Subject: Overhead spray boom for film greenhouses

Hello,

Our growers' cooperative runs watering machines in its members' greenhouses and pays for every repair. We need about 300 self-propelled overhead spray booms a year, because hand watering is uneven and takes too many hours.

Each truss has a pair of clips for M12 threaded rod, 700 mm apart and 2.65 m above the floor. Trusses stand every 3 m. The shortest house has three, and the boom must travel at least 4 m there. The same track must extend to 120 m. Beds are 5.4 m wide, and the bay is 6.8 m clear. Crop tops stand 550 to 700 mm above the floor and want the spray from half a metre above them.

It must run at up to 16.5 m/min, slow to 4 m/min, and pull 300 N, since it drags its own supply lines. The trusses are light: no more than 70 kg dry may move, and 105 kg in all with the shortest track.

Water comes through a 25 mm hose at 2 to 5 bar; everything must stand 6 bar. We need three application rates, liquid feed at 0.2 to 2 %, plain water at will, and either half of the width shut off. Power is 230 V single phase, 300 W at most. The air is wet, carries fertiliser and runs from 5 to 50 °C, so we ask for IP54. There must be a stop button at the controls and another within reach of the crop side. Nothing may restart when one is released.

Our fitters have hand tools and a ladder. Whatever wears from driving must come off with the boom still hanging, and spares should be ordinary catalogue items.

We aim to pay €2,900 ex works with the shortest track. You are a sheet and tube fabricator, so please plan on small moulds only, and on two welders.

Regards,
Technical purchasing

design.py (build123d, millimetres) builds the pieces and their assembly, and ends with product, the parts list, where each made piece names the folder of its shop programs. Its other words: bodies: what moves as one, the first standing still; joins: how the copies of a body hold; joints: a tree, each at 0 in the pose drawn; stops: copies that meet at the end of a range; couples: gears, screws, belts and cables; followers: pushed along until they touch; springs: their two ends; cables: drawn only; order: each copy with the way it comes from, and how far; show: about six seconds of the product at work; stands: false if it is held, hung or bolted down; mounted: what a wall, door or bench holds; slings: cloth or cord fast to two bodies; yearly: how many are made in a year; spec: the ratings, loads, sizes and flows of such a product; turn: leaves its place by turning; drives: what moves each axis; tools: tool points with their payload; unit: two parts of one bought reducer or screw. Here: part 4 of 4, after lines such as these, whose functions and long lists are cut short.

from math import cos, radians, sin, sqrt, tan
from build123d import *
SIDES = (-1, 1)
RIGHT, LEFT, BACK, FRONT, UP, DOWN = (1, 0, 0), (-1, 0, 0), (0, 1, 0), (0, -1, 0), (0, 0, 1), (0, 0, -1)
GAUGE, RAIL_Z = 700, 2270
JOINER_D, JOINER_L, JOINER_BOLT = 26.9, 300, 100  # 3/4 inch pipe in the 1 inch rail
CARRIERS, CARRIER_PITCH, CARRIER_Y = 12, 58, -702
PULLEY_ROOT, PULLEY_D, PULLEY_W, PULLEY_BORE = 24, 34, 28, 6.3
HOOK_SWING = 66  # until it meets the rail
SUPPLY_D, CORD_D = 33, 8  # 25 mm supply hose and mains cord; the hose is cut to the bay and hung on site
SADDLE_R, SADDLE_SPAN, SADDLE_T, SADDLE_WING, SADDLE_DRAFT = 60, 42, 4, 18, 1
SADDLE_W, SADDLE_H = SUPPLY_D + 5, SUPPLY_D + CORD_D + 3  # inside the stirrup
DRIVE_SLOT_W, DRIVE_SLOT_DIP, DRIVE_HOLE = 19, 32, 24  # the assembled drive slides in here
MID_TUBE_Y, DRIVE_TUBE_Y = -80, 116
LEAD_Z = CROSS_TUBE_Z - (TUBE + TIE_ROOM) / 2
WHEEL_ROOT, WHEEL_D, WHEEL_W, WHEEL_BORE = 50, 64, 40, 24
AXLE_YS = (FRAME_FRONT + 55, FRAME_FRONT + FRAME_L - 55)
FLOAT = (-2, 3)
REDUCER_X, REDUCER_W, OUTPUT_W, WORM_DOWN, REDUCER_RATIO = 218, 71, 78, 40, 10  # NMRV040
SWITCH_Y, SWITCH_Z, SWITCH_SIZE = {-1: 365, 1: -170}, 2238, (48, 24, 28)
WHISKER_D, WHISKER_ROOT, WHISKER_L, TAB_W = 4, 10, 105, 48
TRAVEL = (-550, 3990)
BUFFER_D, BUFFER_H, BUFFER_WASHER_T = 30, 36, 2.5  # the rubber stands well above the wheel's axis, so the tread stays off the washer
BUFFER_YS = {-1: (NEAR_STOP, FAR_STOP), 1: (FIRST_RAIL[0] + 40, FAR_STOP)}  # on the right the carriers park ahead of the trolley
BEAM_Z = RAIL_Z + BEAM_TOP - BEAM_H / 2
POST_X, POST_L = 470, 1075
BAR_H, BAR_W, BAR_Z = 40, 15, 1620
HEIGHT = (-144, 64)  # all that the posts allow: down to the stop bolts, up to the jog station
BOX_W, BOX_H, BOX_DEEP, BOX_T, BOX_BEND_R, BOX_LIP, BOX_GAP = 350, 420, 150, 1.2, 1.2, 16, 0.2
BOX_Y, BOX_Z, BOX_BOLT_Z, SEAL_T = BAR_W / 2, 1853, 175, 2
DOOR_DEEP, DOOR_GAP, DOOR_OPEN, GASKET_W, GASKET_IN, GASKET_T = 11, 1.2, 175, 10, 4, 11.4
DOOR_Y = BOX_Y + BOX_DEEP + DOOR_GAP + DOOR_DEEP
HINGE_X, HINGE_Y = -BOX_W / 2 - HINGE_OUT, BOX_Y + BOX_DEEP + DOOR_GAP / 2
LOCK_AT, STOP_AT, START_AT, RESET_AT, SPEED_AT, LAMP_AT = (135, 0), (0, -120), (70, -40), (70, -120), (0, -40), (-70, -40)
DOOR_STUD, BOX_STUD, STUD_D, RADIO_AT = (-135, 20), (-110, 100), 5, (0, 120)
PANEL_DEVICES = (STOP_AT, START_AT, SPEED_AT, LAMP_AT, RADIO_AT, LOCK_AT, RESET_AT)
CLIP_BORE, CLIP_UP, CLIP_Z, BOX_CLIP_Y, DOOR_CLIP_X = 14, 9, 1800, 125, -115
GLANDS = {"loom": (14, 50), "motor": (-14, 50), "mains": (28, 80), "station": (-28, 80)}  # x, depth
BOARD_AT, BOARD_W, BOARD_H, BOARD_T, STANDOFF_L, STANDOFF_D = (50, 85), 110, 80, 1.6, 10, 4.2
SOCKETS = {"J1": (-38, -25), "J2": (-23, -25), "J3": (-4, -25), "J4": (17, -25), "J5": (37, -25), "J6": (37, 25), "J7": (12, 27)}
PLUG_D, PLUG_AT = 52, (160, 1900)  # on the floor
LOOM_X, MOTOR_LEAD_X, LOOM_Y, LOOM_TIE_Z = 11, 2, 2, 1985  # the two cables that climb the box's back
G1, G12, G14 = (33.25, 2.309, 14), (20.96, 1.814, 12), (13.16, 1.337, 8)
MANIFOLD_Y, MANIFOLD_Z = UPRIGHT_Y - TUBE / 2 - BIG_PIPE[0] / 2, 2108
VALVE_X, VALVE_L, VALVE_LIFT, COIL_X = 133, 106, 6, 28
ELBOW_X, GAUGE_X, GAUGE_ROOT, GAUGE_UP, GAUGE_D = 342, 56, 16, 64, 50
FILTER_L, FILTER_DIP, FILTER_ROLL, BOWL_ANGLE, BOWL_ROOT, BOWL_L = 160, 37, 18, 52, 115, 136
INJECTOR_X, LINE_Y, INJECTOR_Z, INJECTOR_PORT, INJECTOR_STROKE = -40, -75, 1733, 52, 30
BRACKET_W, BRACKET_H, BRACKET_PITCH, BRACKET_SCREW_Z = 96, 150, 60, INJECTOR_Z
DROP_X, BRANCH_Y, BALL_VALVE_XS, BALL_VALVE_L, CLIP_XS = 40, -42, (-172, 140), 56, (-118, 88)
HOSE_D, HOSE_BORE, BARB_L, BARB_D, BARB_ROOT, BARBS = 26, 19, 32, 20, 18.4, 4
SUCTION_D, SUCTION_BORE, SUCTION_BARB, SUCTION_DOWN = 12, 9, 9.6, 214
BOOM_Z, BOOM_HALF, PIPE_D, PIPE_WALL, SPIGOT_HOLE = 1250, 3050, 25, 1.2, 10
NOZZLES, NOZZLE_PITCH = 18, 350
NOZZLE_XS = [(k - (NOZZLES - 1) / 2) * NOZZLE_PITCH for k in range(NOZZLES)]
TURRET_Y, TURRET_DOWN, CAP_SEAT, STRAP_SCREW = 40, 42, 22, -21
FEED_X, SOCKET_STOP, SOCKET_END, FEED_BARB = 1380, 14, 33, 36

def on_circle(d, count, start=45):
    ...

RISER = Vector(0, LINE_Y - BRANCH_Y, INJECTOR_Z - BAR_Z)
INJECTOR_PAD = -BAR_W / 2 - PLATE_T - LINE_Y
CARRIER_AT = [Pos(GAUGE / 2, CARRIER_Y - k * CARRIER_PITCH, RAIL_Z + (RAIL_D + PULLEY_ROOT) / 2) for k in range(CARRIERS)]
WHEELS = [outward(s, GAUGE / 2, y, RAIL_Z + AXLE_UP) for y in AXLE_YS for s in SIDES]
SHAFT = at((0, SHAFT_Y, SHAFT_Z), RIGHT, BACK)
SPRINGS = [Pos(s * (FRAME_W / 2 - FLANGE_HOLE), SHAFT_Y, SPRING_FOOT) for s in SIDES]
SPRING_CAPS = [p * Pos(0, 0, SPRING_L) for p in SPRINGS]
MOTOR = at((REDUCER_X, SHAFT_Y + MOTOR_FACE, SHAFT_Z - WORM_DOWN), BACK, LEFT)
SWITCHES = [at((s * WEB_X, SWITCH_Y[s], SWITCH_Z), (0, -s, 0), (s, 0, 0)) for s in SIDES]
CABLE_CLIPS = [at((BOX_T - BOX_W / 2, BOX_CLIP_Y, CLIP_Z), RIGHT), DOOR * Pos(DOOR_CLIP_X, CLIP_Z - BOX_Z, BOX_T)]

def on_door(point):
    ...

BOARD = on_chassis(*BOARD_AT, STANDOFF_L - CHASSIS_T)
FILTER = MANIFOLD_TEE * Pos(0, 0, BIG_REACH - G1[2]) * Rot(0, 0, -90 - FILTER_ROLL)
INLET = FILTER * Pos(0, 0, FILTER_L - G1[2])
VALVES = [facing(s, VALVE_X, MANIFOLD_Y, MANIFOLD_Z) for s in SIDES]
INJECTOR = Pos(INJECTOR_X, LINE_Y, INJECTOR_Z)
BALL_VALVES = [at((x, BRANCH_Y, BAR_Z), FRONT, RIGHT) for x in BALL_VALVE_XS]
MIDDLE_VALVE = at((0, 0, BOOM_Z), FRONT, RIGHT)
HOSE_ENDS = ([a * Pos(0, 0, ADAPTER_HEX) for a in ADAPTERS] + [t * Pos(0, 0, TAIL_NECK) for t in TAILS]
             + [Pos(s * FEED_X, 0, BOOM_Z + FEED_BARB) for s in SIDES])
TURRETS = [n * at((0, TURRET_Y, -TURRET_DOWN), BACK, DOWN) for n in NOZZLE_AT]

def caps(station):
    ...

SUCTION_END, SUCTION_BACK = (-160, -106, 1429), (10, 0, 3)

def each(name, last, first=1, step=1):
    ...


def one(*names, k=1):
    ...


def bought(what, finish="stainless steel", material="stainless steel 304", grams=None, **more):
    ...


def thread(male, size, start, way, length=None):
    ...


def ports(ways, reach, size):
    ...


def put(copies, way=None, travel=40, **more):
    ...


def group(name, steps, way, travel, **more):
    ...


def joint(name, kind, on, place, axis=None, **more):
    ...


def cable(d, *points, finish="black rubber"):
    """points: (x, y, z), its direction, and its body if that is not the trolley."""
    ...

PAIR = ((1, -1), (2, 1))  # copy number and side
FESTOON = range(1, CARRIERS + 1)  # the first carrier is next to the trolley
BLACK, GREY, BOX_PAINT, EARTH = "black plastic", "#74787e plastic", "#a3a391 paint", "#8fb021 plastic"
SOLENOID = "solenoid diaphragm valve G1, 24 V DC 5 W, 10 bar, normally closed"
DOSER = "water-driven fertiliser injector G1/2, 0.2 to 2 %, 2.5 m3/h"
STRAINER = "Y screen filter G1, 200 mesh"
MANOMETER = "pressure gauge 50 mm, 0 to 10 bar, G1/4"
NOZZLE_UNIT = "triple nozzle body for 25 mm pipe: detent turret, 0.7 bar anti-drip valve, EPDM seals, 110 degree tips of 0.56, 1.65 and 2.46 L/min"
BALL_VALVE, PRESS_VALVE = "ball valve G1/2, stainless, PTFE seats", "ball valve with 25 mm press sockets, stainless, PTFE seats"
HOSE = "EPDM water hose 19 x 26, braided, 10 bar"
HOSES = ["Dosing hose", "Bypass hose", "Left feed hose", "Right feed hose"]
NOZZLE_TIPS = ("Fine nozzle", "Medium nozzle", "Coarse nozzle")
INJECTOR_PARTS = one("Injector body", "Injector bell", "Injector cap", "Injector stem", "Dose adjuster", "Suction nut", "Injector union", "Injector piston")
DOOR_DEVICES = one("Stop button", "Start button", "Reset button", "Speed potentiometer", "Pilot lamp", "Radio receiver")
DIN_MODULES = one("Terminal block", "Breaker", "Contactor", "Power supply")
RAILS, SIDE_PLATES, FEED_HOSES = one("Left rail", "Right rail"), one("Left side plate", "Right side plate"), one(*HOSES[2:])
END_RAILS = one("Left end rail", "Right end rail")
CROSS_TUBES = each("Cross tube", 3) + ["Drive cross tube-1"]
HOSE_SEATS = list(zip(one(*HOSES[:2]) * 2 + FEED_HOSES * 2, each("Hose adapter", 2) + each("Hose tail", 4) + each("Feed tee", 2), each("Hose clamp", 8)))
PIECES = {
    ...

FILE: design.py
    "Solenoid coil": bought(SOLENOID, BLACK, "PA6-GF30", 85, threads=[thread(True, 12, (COIL_X, 0, 62), DOWN, 9)]),
    "Pressure gauge": bought(MANOMETER, grams=85, threads=[thread(True, G14, (0, -GAUGE_UP, 0), BACK)]),
    "Gauge dial": bought(MANOMETER, "white paint", "aluminium 5052-H32", 3),
    "Gauge pointer": bought(MANOMETER, "black paint", "aluminium 5052-H32", 0.2),
    "Gauge window": bought(MANOMETER, "clear", "PC", 3),
    "Filter body": bought(STRAINER, BLACK, "PP", 150, threads=[thread(True, G1, (0, 0, 0), UP), thread(True, G1, (0, 0, FILTER_L), DOWN)]),
    "Filter bowl": bought(STRAINER, BLACK, "PP", 40),
    "Filter screen": bought(STRAINER, grams=15),
    "Injector body": bought(DOSER, GREY, "PP-GF30", 380, threads=ports((LEFT, RIGHT), INJECTOR_PORT, G12)
                            + [thread(False, 6, (s * BRACKET_PITCH / 2, INJECTOR_PAD, 0), FRONT, 15) for s in SIDES]),
    "Injector bell": bought(DOSER, GREY, "PP-GF30", 340),
    "Injector cap": bought(DOSER, BLACK, "PP-GF30", 40),
    "Injector stem": bought(DOSER, BLACK, "PP-GF30", 190),
    "Dose adjuster": bought(DOSER, "#b81c34 plastic", "PP-GF30", 45),
    "Suction nut": bought(DOSER, BLACK, "PP-GF30", 10),
    "Injector union": bought(DOSER, grams=30),
    "Injector piston": bought(DOSER, "white plastic", "PP-GF30", 160),
    "Suction tube": bought("soft PVC suction hose 9 x 12", "#d8d8d8 plastic", "TPE", tube=SUCTION_D),  # TPE stands for soft PVC
    "Suction strainer": bought("weighted foot strainer for 9 mm hose", BLACK, "PP", 40),
    "Pipe clip": bought("stand-off pipe clip 21 mm, M6", threads=[thread(False, 6, (0, 0, -BAR_W / 2 - BRANCH_Y), DOWN, 18)]),
    "Section valve body": bought(BALL_VALVE, grams=140, threads=ports((LEFT, RIGHT), BALL_VALVE_L / 2, G12)),
    "Section valve ball": bought(BALL_VALVE, grams=55),
    "Section valve grip": bought(BALL_VALVE, "#24508c plastic", "PVC", 6),
    "Middle valve body": bought(PRESS_VALVE, grams=170),
    "Middle valve ball": bought(PRESS_VALVE, grams=55),
    "Middle valve grip": bought(PRESS_VALVE, "#e8a21e plastic", "PVC", 5),
    **{name: bought(HOSE, "black rubber", "rubber EPDM", tube=HOSE_D) for name in HOSES},
    "Hose clamp": bought("worm-drive hose clip 20-32, A2", grams=16),
    "Feed tee": bought("press tee 25 x hose barb 19, stainless, EPDM rings"),
    "End cap": bought("press cap 25 with flushing plug, stainless, EPDM ring"),
    "Rail plug": bought("ribbed tube plug for 1 inch pipe", BLACK, "LDPE"),
    "Post plug": bought("ribbed tube plug 25 x 25", "grey plastic", "LDPE"),
    "Nozzle body": bought(NOZZLE_UNIT, BLACK, "PA6-GF30", 55, threads=[thread(False, 4, (0, STRAP_SCREW, -0.3), DOWN, 10.7)]),
    "Nozzle strap": bought("hinged pipe clip 25 mm for nozzle body", BLACK, "PA6-GF30", 6),
    "Nozzle turret": bought(NOZZLE_UNIT, BLACK, "PA6-GF30", 22),
    **{name: bought(NOZZLE_UNIT, f"{colour} plastic", "PA6", 5) for name, colour in zip(NOZZLE_TIPS, ("#12804a", "#a81c20", "#d89614"))},
    "Stay clamp": bought("pipe clip 25 mm with shackle pin, A2"),
    **{name: bought("stainless wire rope stay 2.5 mm with eyes, clips and M4 turnbuckle") for name in ("Inner stay", "Outer stay")},
    **{name: bought("cable tie 4.8 x 200, UV grade", "white plastic", "PA6", flexible=True) for name in ("Pipe tie", "Post tie", "Frame tie", "Loom tie")},
}

BODIES = {
    "track": [*RAILS, *END_RAILS, *one("Mains plug", "Buffer pin", "Keeper buffer", "Buffer pin bolt", "Buffer pin nut"),
              *(c for count, names in {
                  2: ("Rail joiner", "Striker", "Striker nut", "Striker lock nut"), 6: ("Rail hanger", "Hanger screw, thread lock"),
                  4: ("Rail plug", "End buffer", "Buffer washer", "Buffer bolt", "Buffer nut", "Joiner bolt", "Joiner nut")}.items()
                for name in names for c in each(name, count))],
    **{f"hook {k}": one("Carrier hook", "Carrier washer", "Carrier nut", "Hose saddle", "Saddle strap", k=k) for k in FESTOON},
    **{f"carrier wheel {k}": one("Carrier wheel", k=k) for k in FESTOON},

    "trolley": [
        *SIDE_PLATES, *CROSS_TUBES, *INJECTOR_PARTS[:-1], *DIN_MODULES,
        *one("Earth bolt", "Earth washer", "Earth bolt nut", "Tow arm", "Tow cord clip", "Loom tie", "Arm sleeve", "Arm bolt", "Arm nut", "Crossbeam",
             "Lower bar", "Box body", "Box roof", "Box floor", "Mounting plate", "Inverter", "DIN rail", "Controller board", "Earth stud", "Earth stud washer", "Earth nut", "Cable clip", "Junction box",
             "Manifold tee", "Manifold nipple", "Gauge nipple", "Gauge socket", "Pressure gauge", "Gauge dial", "Gauge pointer", "Gauge window", "Filter body", "Filter bowl",
             "Filter screen", "Inlet barb", "Regulator nipple", "Regulator", "Injector bracket", "Suction tube", "Suction strainer", "Close nipple", "Drop pipe", "Left branch pipe",
             "Right branch pipe", "Dosing hose", "Bypass hose"),
        *(c for count, names in {
            2: ("Axle", "Switch tab", "End switch", "Spring seat", "Pinch spring", "Tow hose clip", "Hanger bar",
                "Beam end plate", "Bar end plate", "Beam lug", "Upright", "Upright U-bolt", "Hinge box leaf", "Junction screw", "Solenoid valve body",
                "Solenoid valve bonnet", "Valve spring", "Solenoid coil", "Manifold pipe", "Elbow", "Hose adapter", "Manifold U-bolt", "Bracket bolt",
                "Bracket nut", "Injector screw", "Line tee", "Pipe clip", "Clip bolt", "Section valve body"),
            3: ("Tow bolt", "Tow nut"),
            4: ("Keeper", "Keeper foot", "Axle nut", "Wheel spacer", "Wheel washer", "Wheel nut", "Switch screw", "Switch nut",
                "Beam bolt", "Beam nut", "Upright nut", "Box bolt", "Box washer", "Box nut", "Clinch nut", "Plate nut", "Plate screw", "Cable gland", "Gland nut",
                "Manifold nut", "Hose tail", "Hinge screw", "Frame tie"),
            6: ("Post U-bolt", "Standoff", "Board screw", "Hose clamp"), 8: ("Wheel bearing inner", "Bar sleeve", "Keeper bolt", "Keeper nut"), 9: ("Upright sleeve",), 12: ("Post nut", "Bonnet screw")}.items()
          for name in names for c in each(name, count))],
    "boom": [
        *FEED_HOSES, *one("Jog station", "Station stop button", "Middle valve body"), *each("Hose clamp", 8, 7),
        *(c for count, names in {
            2: ("Post", "Post plug", "Post stop bolt", "Post stop nut", "Post foot", "Pipe U-bolt", "Spreader", "Spreader U-bolt", "Jog button", "Station screw", "Inner spray pipe", "Feed tee",
                "Outer spray pipe", "End cap", "Post tie"),
            4: ("Pipe nut", "Spreader nut", "Stay clamp", "Inner stay", "Outer stay"), 6: ("Pipe tie",),
            NOZZLES: ("Nozzle body", "Nozzle strap", "Strap screw")}.items() for name in names for c in each(name, count))],
    "pinch": [*one("Reducer housing", "Motor stator", "Torque arm", "Arm bush"),
              *(c for count, names in {
                  2: ("Bearing housing", "Release bolt", "Release nut"), 6: ("Guide bush",),
                  4: ("Slide washer", "Bearing bolt", "Bearing nut", "Motor screw, thread lock", "Arm screw, thread lock")}.items()
                for name in names for c in each(name, count))],
    "drive shaft": [*one("Drive shaft", "Reducer key", "Worm wheel", "Reducer spacer"),
                    *(c for k, _ in PAIR for c in one("Bearing insert", "Collar set screw", "Roller hub", "Roller tyre", "Roller key", "Roller washer",
                                                      "Roller screw, thread lock", k=k))],
    "rotor": one("Worm", "Motor rotor"),
    **{f"whisker {k}": [f"Switch whisker-{k}"] for k, _ in PAIR},
    **{f"wheel {k}": [f"Wheel-{k}", *each("Wheel bearing outer", 2 * k, 2 * k - 1)] for k in range(1, 5)},
    "door": [*one("Box door", "Door gasket", "Lock body"), *DOOR_DEVICES, *each("Panel nut", len(PANEL_DEVICES)), *each("Hinge door leaf", 2), *each("Hinge screw", 8, 5),
             *one("Earth stud", "Earth stud washer", "Earth nut", "Cable clip", k=2)],
    "door lock": one("Lock knob", "Lock cam", "Cam washer", "Cam screw"),
    "dosing valve": ["Valve diaphragm-1"],
    "bypass valve": ["Valve diaphragm-2"],
    "injector piston": ["Injector piston-1"],
    "left section": one("Section valve ball", "Section valve grip"),
    "right section": one("Section valve ball", "Section valve grip", k=2),
    "middle valve": one("Middle valve ball", "Middle valve grip"),
    **{f"turret {k}": one("Nozzle turret", *NOZZLE_TIPS, k=k) for k in range(1, NOZZLES + 1)},
}

JOINS = [
    # TIG welds, those of sleeves and box dressed flush
    ["Tow arm-1", SIDE_PLATES[1], "weld"], ["Upright sleeve-9", "Drive cross tube-1", "weld"],
    *([tube, plate, "weld"] for tube in CROSS_TUBES for plate in SIDE_PLATES),
    *([f"{name}-{k}", other, "weld"] for k, _ in PAIR for name, other in (
        ("Switch tab", SIDE_PLATES[k - 1]), ("Hanger bar", "Crossbeam-1"), ("Hanger bar", "Lower bar-1"), ("Beam end plate", "Crossbeam-1"),
        ("Beam lug", "Crossbeam-1"), ("Bar end plate", "Lower bar-1"), ("Post foot", f"Post-{k}"))),
    *([copy, f"Upright-{k // 4 + 1}", "weld"] for k, copy in enumerate(each("Upright sleeve", 8))),
    *([copy, f"Hanger bar-{k // 2 + 1}" if k < 4 else "Lower bar-1", "weld"] for k, copy in enumerate(each("Bar sleeve", 8))),
    ["Gauge socket-1", "Gauge nipple-1", "weld"],
    *([ring_copy, f"Wheel-{k // 2 + 1}", "press"] for k, ring_copy in enumerate(each("Wheel bearing outer", 8))),
    *([*one("Roller tyre", "Roller hub", k=k), "overmould"] for k, _ in PAIR),
    *([*one("Post plug", "Post", k=k), "press"] for k, _ in PAIR),
    *([plug, pipe, "press"] for plug, pipe in zip(each("Rail plug", 4), RAILS + END_RAILS)),
    ["Arm bush-1", "Torque arm-1", "snap"], *([f"Spring seat-{k}", SIDE_PLATES[k - 1], "snap"] for k, _ in PAIR),
    *([*one("Saddle strap", "Hose saddle", k=k), "tie"] for k in FESTOON),
    *([*one(name, "Carrier hook", k=k), how] for k in FESTOON for name, how in (("Hose saddle", "linked"), ("Carrier washer", "press"))),
    *([copy, "Mounting plate-1", "press"] for copy in each("Standoff", 6) + each("Clinch nut", 4)),
    ["Box roof-1", "Box body-1", "weld"], ["Box floor-1", "Box body-1", "weld"],
    ["Earth stud-1", "Box floor-1", "press"], ["Earth stud-2", "Box door-1", "press"], ["Door gasket-1", "Box door-1", "glue"],
    ["Cable clip-1", "Box body-1", "glue"], ["Cable clip-2", "Box door-1", "glue"],
    *([module, "DIN rail-1", "snap"] for module in DIN_MODULES),
    ["Pipe clip-1", "Left branch pipe-1", "clamp"], ["Pipe clip-2", "Right branch pipe-1", "clamp"],
    ["Gauge pointer-1", "Pressure gauge-1", "press"], ["Middle valve grip-1", "Middle valve ball-1", "press"],
    *([*one("Section valve grip", "Section valve ball", k=k), "press"] for k, _ in PAIR),
    ["Suction tube-1", "Injector stem-1", "press"], ["Suction strainer-1", "Suction tube-1", "press"],
    *(pair for hose, barb, band in HOSE_SEATS for pair in ([hose, barb, "press"], [band, hose, "clamp"])),
    *([f"{pipe}-{k}", fitting, "crimp"] for k, _ in PAIR for pipe, fitting in (
        ("Inner spray pipe", "Middle valve body-1"), ("Inner spray pipe", f"Feed tee-{k}"), ("Outer spray pipe", f"Feed tee-{k}"), ("Outer spray pipe", f"End cap-{k}"))),
    *([f"Nozzle strap-{k + 1}", f"{'Inner' if abs(x) < FEED_X else 'Outer'} spray pipe-{1 + (x > 0)}", "clamp"] for k, x in enumerate(NOZZLE_XS)),
    *([band, f"Outer spray pipe-{k}", "clamp"] for k, _ in PAIR for band in each("Stay clamp", 4, k, 2)),
    *([stay, anchor, "linked"] for i, kind in enumerate(("Inner", "Outer")) for k, _ in PAIR for stay in each(f"{kind} stay", 2 * k, 2 * k - 1)
      for anchor in (f"Spreader-{k}", f"Stay clamp-{2 * i + k}")),
    *([tie, f"Inner spray pipe-{k // 3 + 1}", "tie"] for k, tie in enumerate(each("Pipe tie", 6))),
    *([*one("Post tie", "Post", k=k), "tie"] for k, _ in PAIR),
    ["Frame tie-1", "Cross tube-2", "tie"], *([tie, "Drive cross tube-1", "tie"] for tie in each("Frame tie", 4, 2)),
]

FRAME_STEPS = [
    put(SIDE_PLATES[0]), put(each("Axle", 2) + CROSS_TUBES, RIGHT, 100), put(SIDE_PLATES[1], RIGHT, 100),
    *(put(f"Switch tab-{k}", (-s, 0, 0), 60) for k, s in PAIR), put("Tow arm-1", RIGHT), put("Upright sleeve-9", UP),
    *(put(each(name, 4, k, 2), (s, 0, 0), 90) for name in ("Keeper", "Axle nut") for k, s in PAIR),
    put([*each("Tow hose clip", 2), "Tow cord clip-1"], RIGHT), put(each("Tow bolt", 3), RIGHT), put(each("Tow nut", 3), LEFT),
    put("Earth bolt-1", LEFT), put("Earth washer-1", RIGHT), put("Earth bolt nut-1", RIGHT),
]
WHEEL_STEPS = [step for k, s in ((1, -1), (2, 1), (3, -1), (4, 1)) for step in (
    *group(f"wheel set {k}", [put(f"Wheel-{k}"), put(one("Wheel bearing inner", "Wheel bearing outer", k=2 * k - 1), (-s, 0, 0)),
                              put(f"Wheel spacer-{k}", (s, 0, 0)), put(one("Wheel bearing inner", "Wheel bearing outer", k=2 * k), (s, 0, 0))], (s, 0, 0), 70),
    put(f"Wheel washer-{k}", (s, 0, 0)), put(f"Wheel nut-{k}", (s, 0, 0)))]
# The tyres come vulcanised on their hubs. Each spring goes in drawn down on its bolt, and its nut is run back once the trolley is on the rails
DRIVE_STEPS = [
    *group("drive", [
        put("Drive shaft-1"), put("Reducer key-1", UP), put(one("Reducer housing", "Worm wheel", "Worm"), RIGHT, 220), put("Reducer spacer-1", RIGHT, 130),
        put(one("Motor stator", "Motor rotor"), BACK),
        *(put(f"Motor screw, thread lock-{k}", path=[[0, -16.5, 0], [s * 30, 0, 0], [0, 0, -140]]) for k, s in ((1, -1), (2, 1), (3, 1), (4, -1))),
        put("Torque arm-1", LEFT, 580), put(each("Arm screw, thread lock", 4), LEFT), put("Arm bush-1", UP),
        *(step for k, s in PAIR for step in (put(one("Bearing housing", "Bearing insert", k=k), (s, 0, 0), 120), put(f"Collar set screw-{k}", FRONT)))],
        (0, cos(radians(DRIVE_SLOT_DIP)), -sin(radians(DRIVE_SLOT_DIP))), 350),
    *(step for k, s in PAIR for step in (
        put(each("Slide washer", 2 * k, 2 * k - 1), UP, 40), put(each("Guide bush", 2 * k, 2 * k - 1), (s, 0, 0)),
        put(each("Bearing bolt", 2 * k, 2 * k - 1), (s, 0, 0)),
        put(f"Bearing nut-{2 * k - 1}", path=[[-s * 17, 0, 0], [0, -60, 0], [-s * 40, 0, 0], [0, 0, -150]]),
        put(f"Bearing nut-{2 * k}", path=[[-s * 17, 0, 0], [0, 0, -150]]), put(f"Roller key-{k}", UP),
        *group(f"roller {k}", [put(f"Roller hub-{k}"), put(f"Roller tyre-{k}", (s, 0, 0), 60)], (s, 0, 0), 60),
        put(f"Roller washer-{k}", (s, 0, 0)), put(f"Roller screw, thread lock-{k}", (s, 0, 0)),
        put(one("End switch", "Switch whisker", k=k), DOWN), put(each("Switch screw", 2 * k, 2 * k - 1), (0, -s, 0)),
        put(each("Switch nut", 2 * k, 2 * k - 1), (0, s, 0), 20))),
    put("Arm bolt-1", UP, 60), put("Arm sleeve-1", DOWN, 30), put("Arm nut-1", DOWN),
    *(step for k, _ in PAIR for step in group(f"spring {k}", [
        put(f"Release bolt-{k}"), *(put(copy, DOWN, 90) for copy in (f"Guide bush-{4 + k}", *one("Pinch spring", "Spring seat", "Release nut", k=k)))],
        None, 0, path=[[0, 45, 0], [0, 0, -120]])),
]
# The feet go on last, as they close the slide washers' way in along the side plates
FOOT_STEPS = [step for k, s in ((1, -1), (2, 1), (3, -1), (4, 1)) for step in (
    put(f"Keeper foot-{k}", DOWN, 90), put(each("Keeper bolt", 2 * k, 2 * k - 1), (-s, 0, 0)), put(each("Keeper nut", 2 * k, 2 * k - 1), (s, 0, 0)))]
HANGING_STEPS = [
    put("Crossbeam-1"), put(each("Beam lug", 2), UP, 70), put(each("Hanger bar", 2), DOWN), put("Lower bar-1", DOWN),
    *(put(one("Beam end plate", "Bar end plate", k=k), (s, 0, 0)) for k, s in PAIR), put(each("Bar sleeve", 8), FRONT),
    put("Junction box-1", BACK), put(each("Junction screw", 2), BACK, 50),
    *group("dosing line", [
        put(INJECTOR_PARTS), put("Hose tail-1", LEFT), *(put(copy, RIGHT) for copy in ("Close nipple-1", "Line tee-1", "Hose tail-2")),
        *(put(copy, -RISER.normalized()) for copy in ("Drop pipe-1", "Line tee-2")), put("Left branch pipe-1", LEFT), put("Right branch pipe-1", RIGHT),
        *(step for k, s in PAIR for step in (put(f"Pipe clip-{k}", (s, 0, 0), 60), put(one("Section valve body", "Section valve ball", "Section valve grip", k=k), (s, 0, 0)),
                                             put(f"Hose tail-{k + 2}", (s, 0, 0)))),
        *group("injector bracket", [put("Injector bracket-1"), put(each("Bracket bolt", 2), FRONT)], BACK, 40), put(each("Injector screw", 2), BACK)],
        FRONT, 150),
    put(each("Bracket nut", 2) + each("Clip bolt", 2), BACK),
]
BOX_STEPS = [
    *group("box shell", [put("Box body-1"), put("Box roof-1", UP), put("Box floor-1", DOWN),
                         put(["Earth stud-1", *each("Cable gland", 4)], DOWN),
                         put(["Earth stud washer-1", *each("Gland nut", 4)], UP), put("Earth nut-1", UP)], BACK, 200),
    put(each("Box bolt", 4), FRONT), put(each("Box washer", 4), BACK, 160), put(each("Box nut", 4), BACK, 160),
    *group("mounting plate", [
        put("Mounting plate-1"), put(each("Standoff", 6) + each("Clinch nut", 4), FRONT), put(one("Inverter", "DIN rail", "Controller board"), BACK),
        put(DIN_MODULES, BACK), put(each("Plate screw", 4) + each("Board screw", 6), BACK)], BACK, 170),
    put(each("Plate nut", 4), BACK, 160), put("Cable clip-1", RIGHT),
    *group("door", [
        put("Box door-1"), put(["Earth stud-2", *DOOR_DEVICES], BACK, 50), put(one("Lock body", "Lock knob"), BACK),
        put(["Door gasket-1", "Cable clip-2", "Earth stud washer-2", *each("Panel nut", len(PANEL_DEVICES))], FRONT, 50), put(["Earth nut-2", "Lock cam-1"], FRONT),
        put("Cam washer-1", FRONT), put("Cam screw-1", FRONT)], None, 0, path=[[-13, 0, 0], [0, 100, 0]]),
    *(put(one("Hinge box leaf", "Hinge door leaf", k=k), LEFT) for k, _ in PAIR), put(each("Hinge screw", 8), LEFT),
]
FILTER_WAY = tuple(Plane(FILTER).z_dir)
MANIFOLD_STEPS = [
    put(each("Upright U-bolt", 2), BACK, 70),
    *(step for k, _ in PAIR for step in group(f"upright {k}", [put(f"Upright-{k}"), put(each("Upright sleeve", 4 * k, 4 * k - 3), FRONT)], FRONT, 50)),
    put(each("Upright nut", 4), FRONT),
    *group("manifold", [
        put("Manifold tee-1"), put(one("Filter body", "Filter bowl", "Filter screen"), FILTER_WAY), put("Inlet barb-1", FILTER_WAY),
        put("Manifold nipple-1", LEFT), *group("gauge nipple", [put("Gauge nipple-1"), put("Gauge socket-1", UP)], RIGHT, 40),
        *(put(copies, way) for k, s in PAIR for copies, way in (
            (one("Solenoid valve body", "Solenoid valve bonnet", "Valve diaphragm", "Valve spring", "Solenoid coil", k=k), (s, 0, 0)),
            (f"Manifold pipe-{k}", (s, 0, 0)), (f"Elbow-{k}", (s, 0, 0)))),
        *(put(copy, DOWN) for copy in one("Regulator nipple", "Regulator")), put(each("Hose adapter", 2), DOWN),
        put(each("Bonnet screw", 12), UP, 90), put(one("Pressure gauge", "Gauge dial", "Gauge pointer", "Gauge window"), UP)], FRONT, 100),
    put(each("Manifold U-bolt", 2), FRONT, 80), put(each("Manifold nut", 4), BACK),
]
PIPE_STEPS = [
    put(one("Middle valve body", "Middle valve ball", "Middle valve grip")),
    *(put(copy, (s, 0, 0), travel) for k, s in PAIR for copy, travel in (
        (f"Inner spray pipe-{k}", 40), (f"Feed tee-{k}", 40), (f"Outer spray pipe-{k}", 40), (each("Stay clamp", 4, k, 2), 1450), (f"End cap-{k}", 40))),
    *(put(one("Nozzle body", "Nozzle turret", *NOZZLE_TIPS, k=k), DOWN) for k in range(1, NOZZLES + 1)),
    put(each("Nozzle strap", NOZZLES), UP), put(each("Strap screw", NOZZLES), UP),
]
BOOM_STEPS = [
    *(step for k, s in PAIR for step in (
        *group(f"post {k}", [put(f"Post-{k}"), put(f"Post foot-{k}", DOWN), put(f"Post plug-{k}", UP), put(f"Spreader U-bolt-{k}", (-s, 0, 0), 50),
                             put(f"Spreader-{k}", (s, 0, 0)), put(each("Spreader nut", 2 * k, 2 * k - 1), (s, 0, 0))], (s, 0, 0), 100),
        put(each("Post U-bolt", 3 * k, 3 * k - 2), (s, 0, 0), 70), put(each("Post nut", 6 * k, 6 * k - 5), (-s, 0, 0)))),
    put(each("Post stop bolt", 2), FRONT), put(each("Post stop nut", 2), BACK),
    put(["Jog station-1", "Station stop button-1", *each("Jog button", 2)], LEFT), put(each("Station screw", 2), RIGHT),
    *group("spray pipe", PIPE_STEPS, DOWN, 100), put(each("Pipe U-bolt", 2), DOWN, 50), put(each("Pipe nut", 4), UP),
    put(each("Inner stay", 4) + each("Outer stay", 4), in_place="threaded"),
    # Each hose is bent to its run and pushed onto its barbs with the clips slack on it; they are tightened last
    *(put(band, Plane(end).z_dir, 30) for band, end in zip(each("Hose clamp", 8), HOSE_ENDS)), put(one(*HOSES, "Suction tube"), in_place="threaded"),
    put("Suction strainer-1", -Vector(SUCTION_BACK).normalized()), put(each("Pipe tie", 6) + each("Post tie", 2) + each("Frame tie", 4) + ["Loom tie-1"], in_place="tied"),
]
TRACK_STEPS = [
    put(RAILS), put(each("Rail joiner", 2), BACK, JOINER_L), put(END_RAILS, BACK, JOINER_L),
    *(put(each(name, count * k, count * k - count + 1), (way * s, 0, 0), 60) for k, s in PAIR
      for name, count, way in (("Joiner bolt", 2, -1), ("Joiner nut", 2, 1), ("Rail hanger", 3, 1), ("Hanger screw, thread lock", 3, -1))),
]
CARRIER_STEPS = [step for k in FESTOON for step in group(f"carrier {k}", [
    put(f"Carrier hook-{k}"), *(put(copy, RIGHT) for copy in one("Carrier washer", "Carrier wheel", "Carrier nut", k=k)), put(f"Hose saddle-{k}", along=f"Carrier hook-{k}")],
    None, 0, path=[[0, 0, 12], [-90, 0, 0]])]
ORDER = [
    *TRACK_STEPS,
    *group("trolley", [*FRAME_STEPS, *WHEEL_STEPS, *DRIVE_STEPS, *FOOT_STEPS], FRONT, 2300),
    *group("keeper buffer", [put("Buffer pin-1"), put("Keeper buffer-1", UP, 50)], DOWN, 40), put("Buffer pin bolt-1", LEFT, 60), put("Buffer pin nut-1", RIGHT),
    *CARRIER_STEPS, put(each("Saddle strap", CARRIERS), in_place="tied"), put(each("Rail plug", 2), FRONT), put(each("Rail plug", 4, 3), BACK),
    *(step for k, s in PAIR for step in (*group(f"striker {k}", [put(f"Striker-{k}"), put(f"Striker nut-{k}", (-s, 0, 0), 60)], (s, 0, 0), 50),
                                         put(f"Striker lock nut-{k}", (-s, 0, 0), 20))),
    put(each("End buffer", 4), UP), put(each("Buffer washer", 4), UP), put(each("Buffer bolt", 4), UP, 100), put(each("Buffer nut", 4), DOWN),
    *group("hanging frame", HANGING_STEPS, DOWN, 100),
    *(put(each(name, 2 * k, 2 * k - 1), (way * s, 0, 0), 25) for k, s in PAIR for name, way in (("Beam bolt", 1), ("Beam nut", -1))),
    *BOX_STEPS, *MANIFOLD_STEPS, *BOOM_STEPS, put("Mains plug-1", UP),
]

# Supply rails and wiring
#   230 V 50 Hz, 6 A: mains cord 3 x 1.5 mm2 (laid along the festoon on site) > terminals > breaker > contactor > inverter; breaker > 24 V supply.
#   3 x 220 V, 1.1 A, which the inverter's current limit keeps it from passing: inverter > motor cable 4 x 1 mm2 > travel motor. A 0.4 s ramp stops it; no brake, no encoder.
#     The sealed box's 25 W warm it by 9 K, to 59 C; the motor takes 44 % of the inverter's current, and its derating leaves 50 % at 60 C.
#   10 V: inverter > speed potentiometer > inverter's analogue input.
#   24 V, 1.5 A: supply > board J1; board J2.1 > terminals > pilot lamp and stop circuit.
#   Stop circuit: terminals > door stop button > station stop button > reset button > contactor coil; pole 3 holds the coil past the reset button.
#     Poles 1 and 2 feed the inverter, and pole 4 the valves through J2.2, so either stop button cuts both, and they stay dead when it is released.
#     The inverter's ready relay lies in series with pole 4: if the inverter trips, the valves shut too.
#     The board senses J2.2: while that is dead it clears all four outputs, and after a reset it waits for a new start, jog or radio command.
#   5 V, 40 mA at most: regulator on the board > microcontroller, input pull-ups and radio socket J7.
#   Board J3 > terminals > loom > junction box > both valve coils, 0.21 A each; J4 < terminals < loom < junction box < both end switches.
#   Board J5 < terminals < start button and station cable (two jog buttons, common, two cores of the stop circuit); J6 > inverter FWD, REV.
#   Earth: cord > terminal block > box stud, door stud and motor; a lead of its own bonds the motor to the frame's earth bolt.
def through_gland(name):
    x, deep = GLANDS[name]
    return [((x, BOX_Y + deep, BOX_Z - BOX_H / 2 + z), DOWN) for z in (14, -28)]


def from_socket(name):
    return tuple((BOARD * Pos(*SOCKETS[name], BOARD_T + 1)).position), BACK


def over_hinge(k):
    """Lead k of seven: down through the box's clip, round a slack loop and up through the door's clip."""
    x, z = [*on_circle(CLIP_BORE - 5, 6), (0, 0)][k]
    a, b = ((clip * Pos(x, 0, CLIP_UP + z)).position for clip in CABLE_CLIPS)
    return [(a + (0, 0, 20), DOWN), (a - (0, 0, 30), DOWN), ((a + b) / 2 - (0, 0, 75 + 4 * k), (b - a).normalized()), (b - (0, 0, 30), UP, "door"), (b + (0, 0, 10), UP, "door")]


def to_door(point, deep):
    return (point[0], DOOR_Y - deep, BOX_Z + point[1]), BACK, "door"


CABLES = [
    cable(CORD_D, ((-64, 45, 1769), DOWN), *through_gland("mains"), ((26, 34, 1578), FRONT), ((24, -16, 1620), UP), ((22, -2, 1770), UP), ((32, -28, 1820), (1, -2, 0)),
          ((74, -118, 1730), (0.2, -0.3, -1)), ((76, -124, 1600), DOWN), ((46, -90, 1300), DOWN), ((56, -80, 1060), DOWN), ((4, -80, 780), DOWN),
          ((0, 200, 4), BACK, "track"), ((-120, 1000, 4), BACK, "track"), ((*PLUG_AT, PLUG_D / 2), BACK, "track")),  # mains cord
    cable(CORD_D, ((-52, 30, 1769), DOWN), *through_gland("loom"), ((13, 20, 1584), FRONT), ((13, -16, 1620), UP), ((LOOM_X, LOOM_Y, 1790), UP),
          ((LOOM_X, LOOM_Y, 2045), UP), ((LOOM_X, 33, 2110), UP)),  # loom
    cable(CORD_D, ((-85, 95, 1867), DOWN), ((-75, 90, 1760), DOWN), *through_gland("motor"), ((-8, 20, 1584), FRONT), ((2, -20, 1620), UP), ((3, -16, 1745), UP),
          ((MOTOR_LEAD_X, LOOM_Y, 1810), UP), ((MOTOR_LEAD_X, LOOM_Y, 2050), UP), ((10, 36, 2082), (0.4, 1, 0)), ((100, 230, 2110), (0.4, 1, 0.2)),
          ((165, 275, 2120), RIGHT, "pinch")),  # motor
    cable(6.5, ((-100, 32, 1769), DOWN), *through_gland("station"), ((-30, 32, 1580), FRONT), ((-36, -20, 1622), UP), ((-80, -16, 1655), LEFT),
          ((-200, -12, 1646), LEFT), ((-340, -12, 1640), LEFT), ((-376, -12, 1590), DOWN), ((-400, -5, 1440), (-0.3, 0, -1), "boom"),
          ((-470, 20, 1372), LEFT, "boom"), ((-507, 20, 1418), UP, "boom")),  # jog station
    cable(3, ((-20, 33, 2160), UP), ((-80, -60, 2235), (-1, -1, 0.6)), ((-140, -120, 2250), (-1, -0.6, 0)), ((-161, MANIFOLD_Y, 2212), DOWN)),  # dosing valve
    cable(3, ((0, 33, 2160), UP), ((40, -50, 2296), (1, -0.6, 0)), ((120, -118, 2262), (1, -0.5, -0.4)), ((161, MANIFOLD_Y, 2212), DOWN)),  # bypass valve
    cable(5, ((20, 33, 2160), UP), ((90, MID_TUBE_Y, LEAD_Z), RIGHT), ((150, MID_TUBE_Y, LEAD_Z), RIGHT), ((195, -150, 2255), (0, -1, -1)), ((241, SWITCH_Y[1], SWITCH_Z), RIGHT)),  # near end switch
    cable(5, ((-32, 38, 2160), UP), ((-90, DRIVE_TUBE_Y + 2, LEAD_Z), LEFT), ((-170, DRIVE_TUBE_Y + 2, LEAD_Z), LEFT), ((-200, 160, 2300), BACK),
          ((-200, 330, 2250), (0, 1, -0.4)), ((-241, SWITCH_Y[-1], SWITCH_Z), LEFT)),  # far end switch
    cable(3, ((271, 275, 2120), RIGHT, "pinch"), ((288, 275, 2194), UP), ((230, 250, 2285), (-1, -0.6, 0.2)), ((100, DRIVE_TUBE_Y - 3, LEAD_Z), LEFT),
          ((-230, DRIVE_TUBE_Y - 3, LEAD_Z), LEFT), ((-275, 70, 2296), FRONT), ((-285, -60, 2292), FRONT), ((-295, -273, 2310), FRONT), finish=EARTH),  # frame earth
    cable(3, ((-90, 45, 1769), DOWN), ((-110, 107.5, 1655), DOWN), finish=EARTH),  # box earth
    cable(3, ((-104, 45, 1817), UP), *over_hinge(0), to_door(DOOR_STUD, 12), finish=EARTH),  # door earth
    cable(5, ((-82, 48, 1769), DOWN), ((-52, 74, 1722), RIGHT), ((-25, 66, 1750), UP), finish="brown plastic"),  # terminals to breaker
    cable(5, ((-18, 60, 1836), UP), ((0, 60, 1854), RIGHT), ((18, 60, 1836), DOWN), finish="brown plastic"),  # breaker to contactor
    cable(5, ((-34, 66, 1836), UP), ((20, 66, 1872), RIGHT), ((68, 52, 1836), DOWN), finish="brown plastic"),  # breaker to supply
    cable(5, ((20, 34, 1750), DOWN), ((-50, 30, 1715), LEFT), ((-112, 60, 1780), UP), ((-108, 70, 1867), UP), finish="brown plastic"),  # contactor to inverter
    cable(4, ((-62, 60, 1867), DOWN), ((-72, 58, 1817), DOWN), finish="blue plastic"),  # inverter's ready relay
    cable(4, from_socket("J1"), ((88, 46, 1890), DOWN), ((85, 42, 1836), DOWN), finish="blue plastic"),  # 24 V to the board
    cable(4, from_socket("J6"), ((10, 48, 1990), UP), ((-30, 60, 2030), LEFT), ((-70, 80, 1999), DOWN), finish="grey plastic"),  # board to inverter
    cable(4, from_socket("J4"), ((28, 42, 1892), DOWN), ((-30, 34, 1852), LEFT), ((-72, 40, 1817), DOWN), finish="grey plastic"),  # end switch cores
    cable(4, from_socket("J3"), ((50, 42, 1892), DOWN), ((10, 41, 1850), LEFT), ((-34, 41, 1846), LEFT), ((-54, 41, 1817), DOWN), finish="grey plastic"),  # valve cores
    cable(4, from_socket("J5"), ((9, 42, 1892), DOWN), ((-30, 47, 1857), LEFT), ((-63, 48, 1817), DOWN), finish="grey plastic"),  # start and jog cores
    cable(4, from_socket("J2"), ((70, 42, 1892), DOWN), ((20, 28, 1846), LEFT), ((-40, 28, 1846), LEFT), ((-64, 32, 1817), DOWN), finish="blue plastic"),  # 24 V out, valve feed back
    cable(5, ((34, 50, 1750), DOWN), ((-20, 40, 1728), LEFT), ((-74, 36, 1769), UP), finish="blue plastic"),  # contactor coil, poles 3 and 4
    *(cable(4, *source, *over_hinge(k), ((x - 22, DOOR_Y - deep - 14, BOX_Z + max(z, -40) + 22), (1, -0.3, 0), "door"), to_door((x, z), deep), finish="blue plastic")
      for k, (source, (x, z), deep) in enumerate((
          ([((-96, 50, 1817), UP)], STOP_AT, 42), ([((-88, 50, 1817), UP)], START_AT, 42), ([((-80, 50, 1817), UP)], LAMP_AT, 36),
          ([((-100, 108, 1867), DOWN)], SPEED_AT, 36),  # from the inverter
          ([from_socket("J7"), ((30, 50, 2000), UP), ((-20, 48, 2042), LEFT), ((-150, 110, 2000), DOWN)], RADIO_AT, 12),
          ([((-111, 50, 1817), UP)], RESET_AT, 42)), 1)),
]

# The carriers roll freely, towed by the hose. Each runs until the saddles have closed up, against the buffer or behind the trolley at its far stop
CLOSED_PITCH = SADDLE_W + 2 * SADDLE_T
PARKED_Y = BUFFER_YS[1][0] + (BUFFER_D + PULLEY_ROOT) / 2
LEADING_Y = TRAVEL[1] + AXLE_YS[0] - sqrt(((WHEEL_D + PULLEY_D) / 2) ** 2 - ((WHEEL_ROOT - PULLEY_ROOT) / 2) ** 2)
CARRIER_RUN = {k: [PARKED_Y + (CARRIERS - k) * CLOSED_PITCH - place.position.Y, LEADING_Y - (k - 1) * CLOSED_PITCH - place.position.Y]
               for k, place in zip(FESTOON, CARRIER_AT)}


def clear_of(k):
    """The trolley and all other carriers rolled away from carrier k."""
    return {"travel": TRAVEL[1], **{f"hook {j}.slide": CARRIER_RUN[j][j < k] for j in FESTOON if j != k}}


def towed(travel):
    """The trolley and its carriers: the loops open evenly on the way out, and the bunch is pushed home."""
    return {"travel": travel, **{f"hook {k}.slide": round(travel * (CARRIERS - k) / CARRIERS if travel > 0 else travel - TRAVEL[1] + CARRIER_RUN[1][1] - 1) for k in FESTOON}}


product = {
    "name": "Greenhouse overhead spray boom",
    "yearly": 300,
    "pieces": PIECES,
    "bodies": BODIES,
    "joins": JOINS,
    "joints": [
        # Over its last 265 mm the trolley pushes the parked carriers ahead of it
        {**joint("travel", "slide", "track", Pos(0, 0, RAIL_Z), BACK, range=TRAVEL, after={f"hook {k}.slide": CARRIER_RUN[k][0] for k in FESTOON}), "moves": "trolley"},
        {**joint("height", "slide", "trolley", Pos(POST_X, 0, BEAM_Z), UP, range=HEIGHT, holds_by=["Post U-bolt-1", "Post-1"]), "moves": "boom"},
        joint("pinch", "slide", "trolley", SHAFT, UP, range=[FLOAT[0], 0]),  # on a straight rail the tyres stop it at 0
        joint("drive shaft", "hinge", "pinch", SHAFT),
        joint("rotor", "hinge", "pinch", MOTOR),
        *(joint(f"whisker {k + 1}", "hinge", "trolley", place * Pos(WHISKER_ROOT, 0, 0), -Plane(place).z_dir, range=[0, 25]) for k, place in enumerate(SWITCHES)),
        *(joint(f"wheel {k + 1}", "hinge", "trolley", place, RIGHT) for k, place in enumerate(WHEELS)),
        *(joint(f"hook {k}", "turn-slide", "track", place, BACK, about=list(RIGHT), range={"slide": CARRIER_RUN[k], "turn": [-HOOK_SWING, HOOK_SWING]},
                after=clear_of(k), lifts_off=True, holds_by="hand") for k, place in zip(FESTOON, CARRIER_AT)),
        *(joint(f"carrier wheel {k}", "hinge", f"hook {k}", place, RIGHT) for k, place in zip(FESTOON, CARRIER_AT)),
        joint("door", "hinge", "trolley", Pos(HINGE_X, HINGE_Y, BOX_Z), range=[0, DOOR_OPEN], after={"door lock": 90}, holds_by="hand"),
        joint("door lock", "hinge", "door", on_door(LOCK_AT), range=[0, 90], holds_by=one("Lock body", "Lock knob")),
        *(joint(name, "slide", "trolley", place, range=[0, VALVE_LIFT], holds_by="load") for name, place in zip(("dosing valve", "bypass valve"), VALVES)),
        joint("injector piston", "slide", "trolley", INJECTOR, range=[0, INJECTOR_STROKE], holds_by="load"),
        *(joint(name, "hinge", "trolley", BALL_VALVES[k - 1], range=[-90, 0], holds_by=one("Section valve body", "Section valve ball", k=k))
          for k, name in ((1, "left section"), (2, "right section"))),
        joint("middle valve", "hinge", "boom", MIDDLE_VALVE, range=[-90, 0], holds_by=one("Middle valve body", "Middle valve ball")),
        *(joint(f"turret {k + 1}", "hinge", "boom", place, holds_by=one("Nozzle body", "Nozzle turret", k=k + 1)) for k, place in enumerate(TURRETS)),
    ],
    "couples": [
        {"follows": "drive shaft", "drive": "travel", "between": ["Roller tyre-2", "Right rail-1"], "friction": True},
        {"follows": "rotor", "drive": "drive shaft", "ratio": REDUCER_RATIO, "between": one("Worm", "Worm wheel"), "unit": True},
        *({"follows": f"wheel {k + 1}", "drive": "travel", "between": [f"Wheel-{k + 1}", RAILS[k % 2]], "friction": True} for k in range(4)),
        *({"follows": f"carrier wheel {k}", "drive": f"hook {k}.slide", "between": [f"Carrier wheel-{k}", RAILS[1]], "friction": True} for k in FESTOON),
    ],
    # 1.23 N m x 10 x 0.8 on rollers of 20 mm radius would give 490 N; the least grip on wet rails, (385 + 425 N) x 0.4, sets the rated pull
    "drives": [{"joint": "travel", "by": one("Motor stator", "Motor rotor"), "rated": 300, "peak": 490, "speed": 275, "brake": False}],
    "tools": [{"on": "Middle valve body-1", "at": [0, 0, BOOM_Z - 16], "payload_kg": 6}],  # the water in pipe and hoses
    "springs": [{"copy": f"Valve spring-{k}", "from": ["trolley", [s * VALVE_X, MANIFOLD_Y, MANIFOLD_Z + 46]], "to": [name, [s * VALVE_X, MANIFOLD_Y, MANIFOLD_Z + 26]]}
                for (k, s), name in zip(PAIR, ("dosing valve", "bypass valve"))]
    + [{"copy": f"Pinch spring-{k}", "from": ["trolley", list(SPRINGS[k - 1].position)], "to": ["pinch", list(SPRING_CAPS[k - 1].position)]} for k, _ in PAIR],
    "slings": [[hose, "trolley", "boom"] for hose in FEED_HOSES],
    "followers": [{"joint": f"whisker {k}", "between": one("Switch whisker", "Striker", k=k), "toward": -1} for k, _ in PAIR],
    "stops": [{"joint": "travel", "at": TRAVEL[0], "between": ["Wheel-1", "End buffer-1"]}, {"joint": "travel", "at": TRAVEL[1], "between": ["Wheel-4", "End buffer-4"]},
              {"joint": "travel", "at": TRAVEL[0], "between": ["Keeper foot-2", "Keeper buffer-1"]},
              {"joint": "pinch", "at": FLOAT[0], "between": ["Guide bush-1", SIDE_PLATES[0]]}, {"joint": "pinch", "at": 0, "between": ["Roller tyre-1", RAILS[0]]},
              *({"joint": f"hook {k}.slide", "at": CARRIER_RUN[k][0],
                 "between": each("Hose saddle", k + 1, k) if k < CARRIERS else [f"Carrier wheel-{k}", "End buffer-3"]} for k in FESTOON),
              *({"joint": f"hook {k}.slide", "at": CARRIER_RUN[k][1], "between": each("Hose saddle", k, k - 1) if k > 1 else ["Carrier wheel-1", "Wheel-2"]} for k in FESTOON),
              {"joint": "door", "at": DOOR_OPEN, "between": ["Box door-1", "Spreader-1"]},
              {"joint": "height", "at": HEIGHT[0], "between": ["Post stop bolt-1", "Post U-bolt-1"]},
              {"joint": "height", "at": HEIGHT[1], "between": ["Jog station-1", "Post U-bolt-3"]}],
    "cables": CABLES,
    "order": ORDER,
    "show": [
        {"move": {"height": -120, **{f"turret {k + 1}": 120 for k in range(NOZZLES)}}, "seconds": 1},
        {"move": {"dosing valve": VALVE_LIFT}, "seconds": 0.3},
        {"move": {**towed(TRAVEL[1] - 35), "injector piston": INJECTOR_STROKE}, "seconds": 3},
        {"move": {"dosing valve": 0, "bypass valve": VALVE_LIFT}, "seconds": 0.3},
        {"move": {**towed(TRAVEL[0] + 35), "injector piston": 0}, "seconds": 3},
    ],
    "stands": False,
    "mounted": each("Rail hanger", 6),
    "spec": {
        "grams": 92500,
        "volts": 230, "watts": 300, "ip": 54, "use": "outdoor, wet", "celsius": [5, 50],
        "mates": [[hanger, "M12"] for hanger in each("Rail hanger", 6)],
        "loads": [{"in": pipe, "bar": 6} for pipe in one("Manifold pipe", "Inner spray pipe")],
        "flows": [{"of": "water", "bar": 4, "in": list((INLET * Pos(0, 0, 60)).position), "out": list((caps(0)[NOZZLES // 2] * Pos(0, 0, 14)).position),
                   "open": {"bypass valve": VALVE_LIFT}, "shut": {"bypass valve": 0, "dosing valve": 0}, "bore": 4}],
    },
}
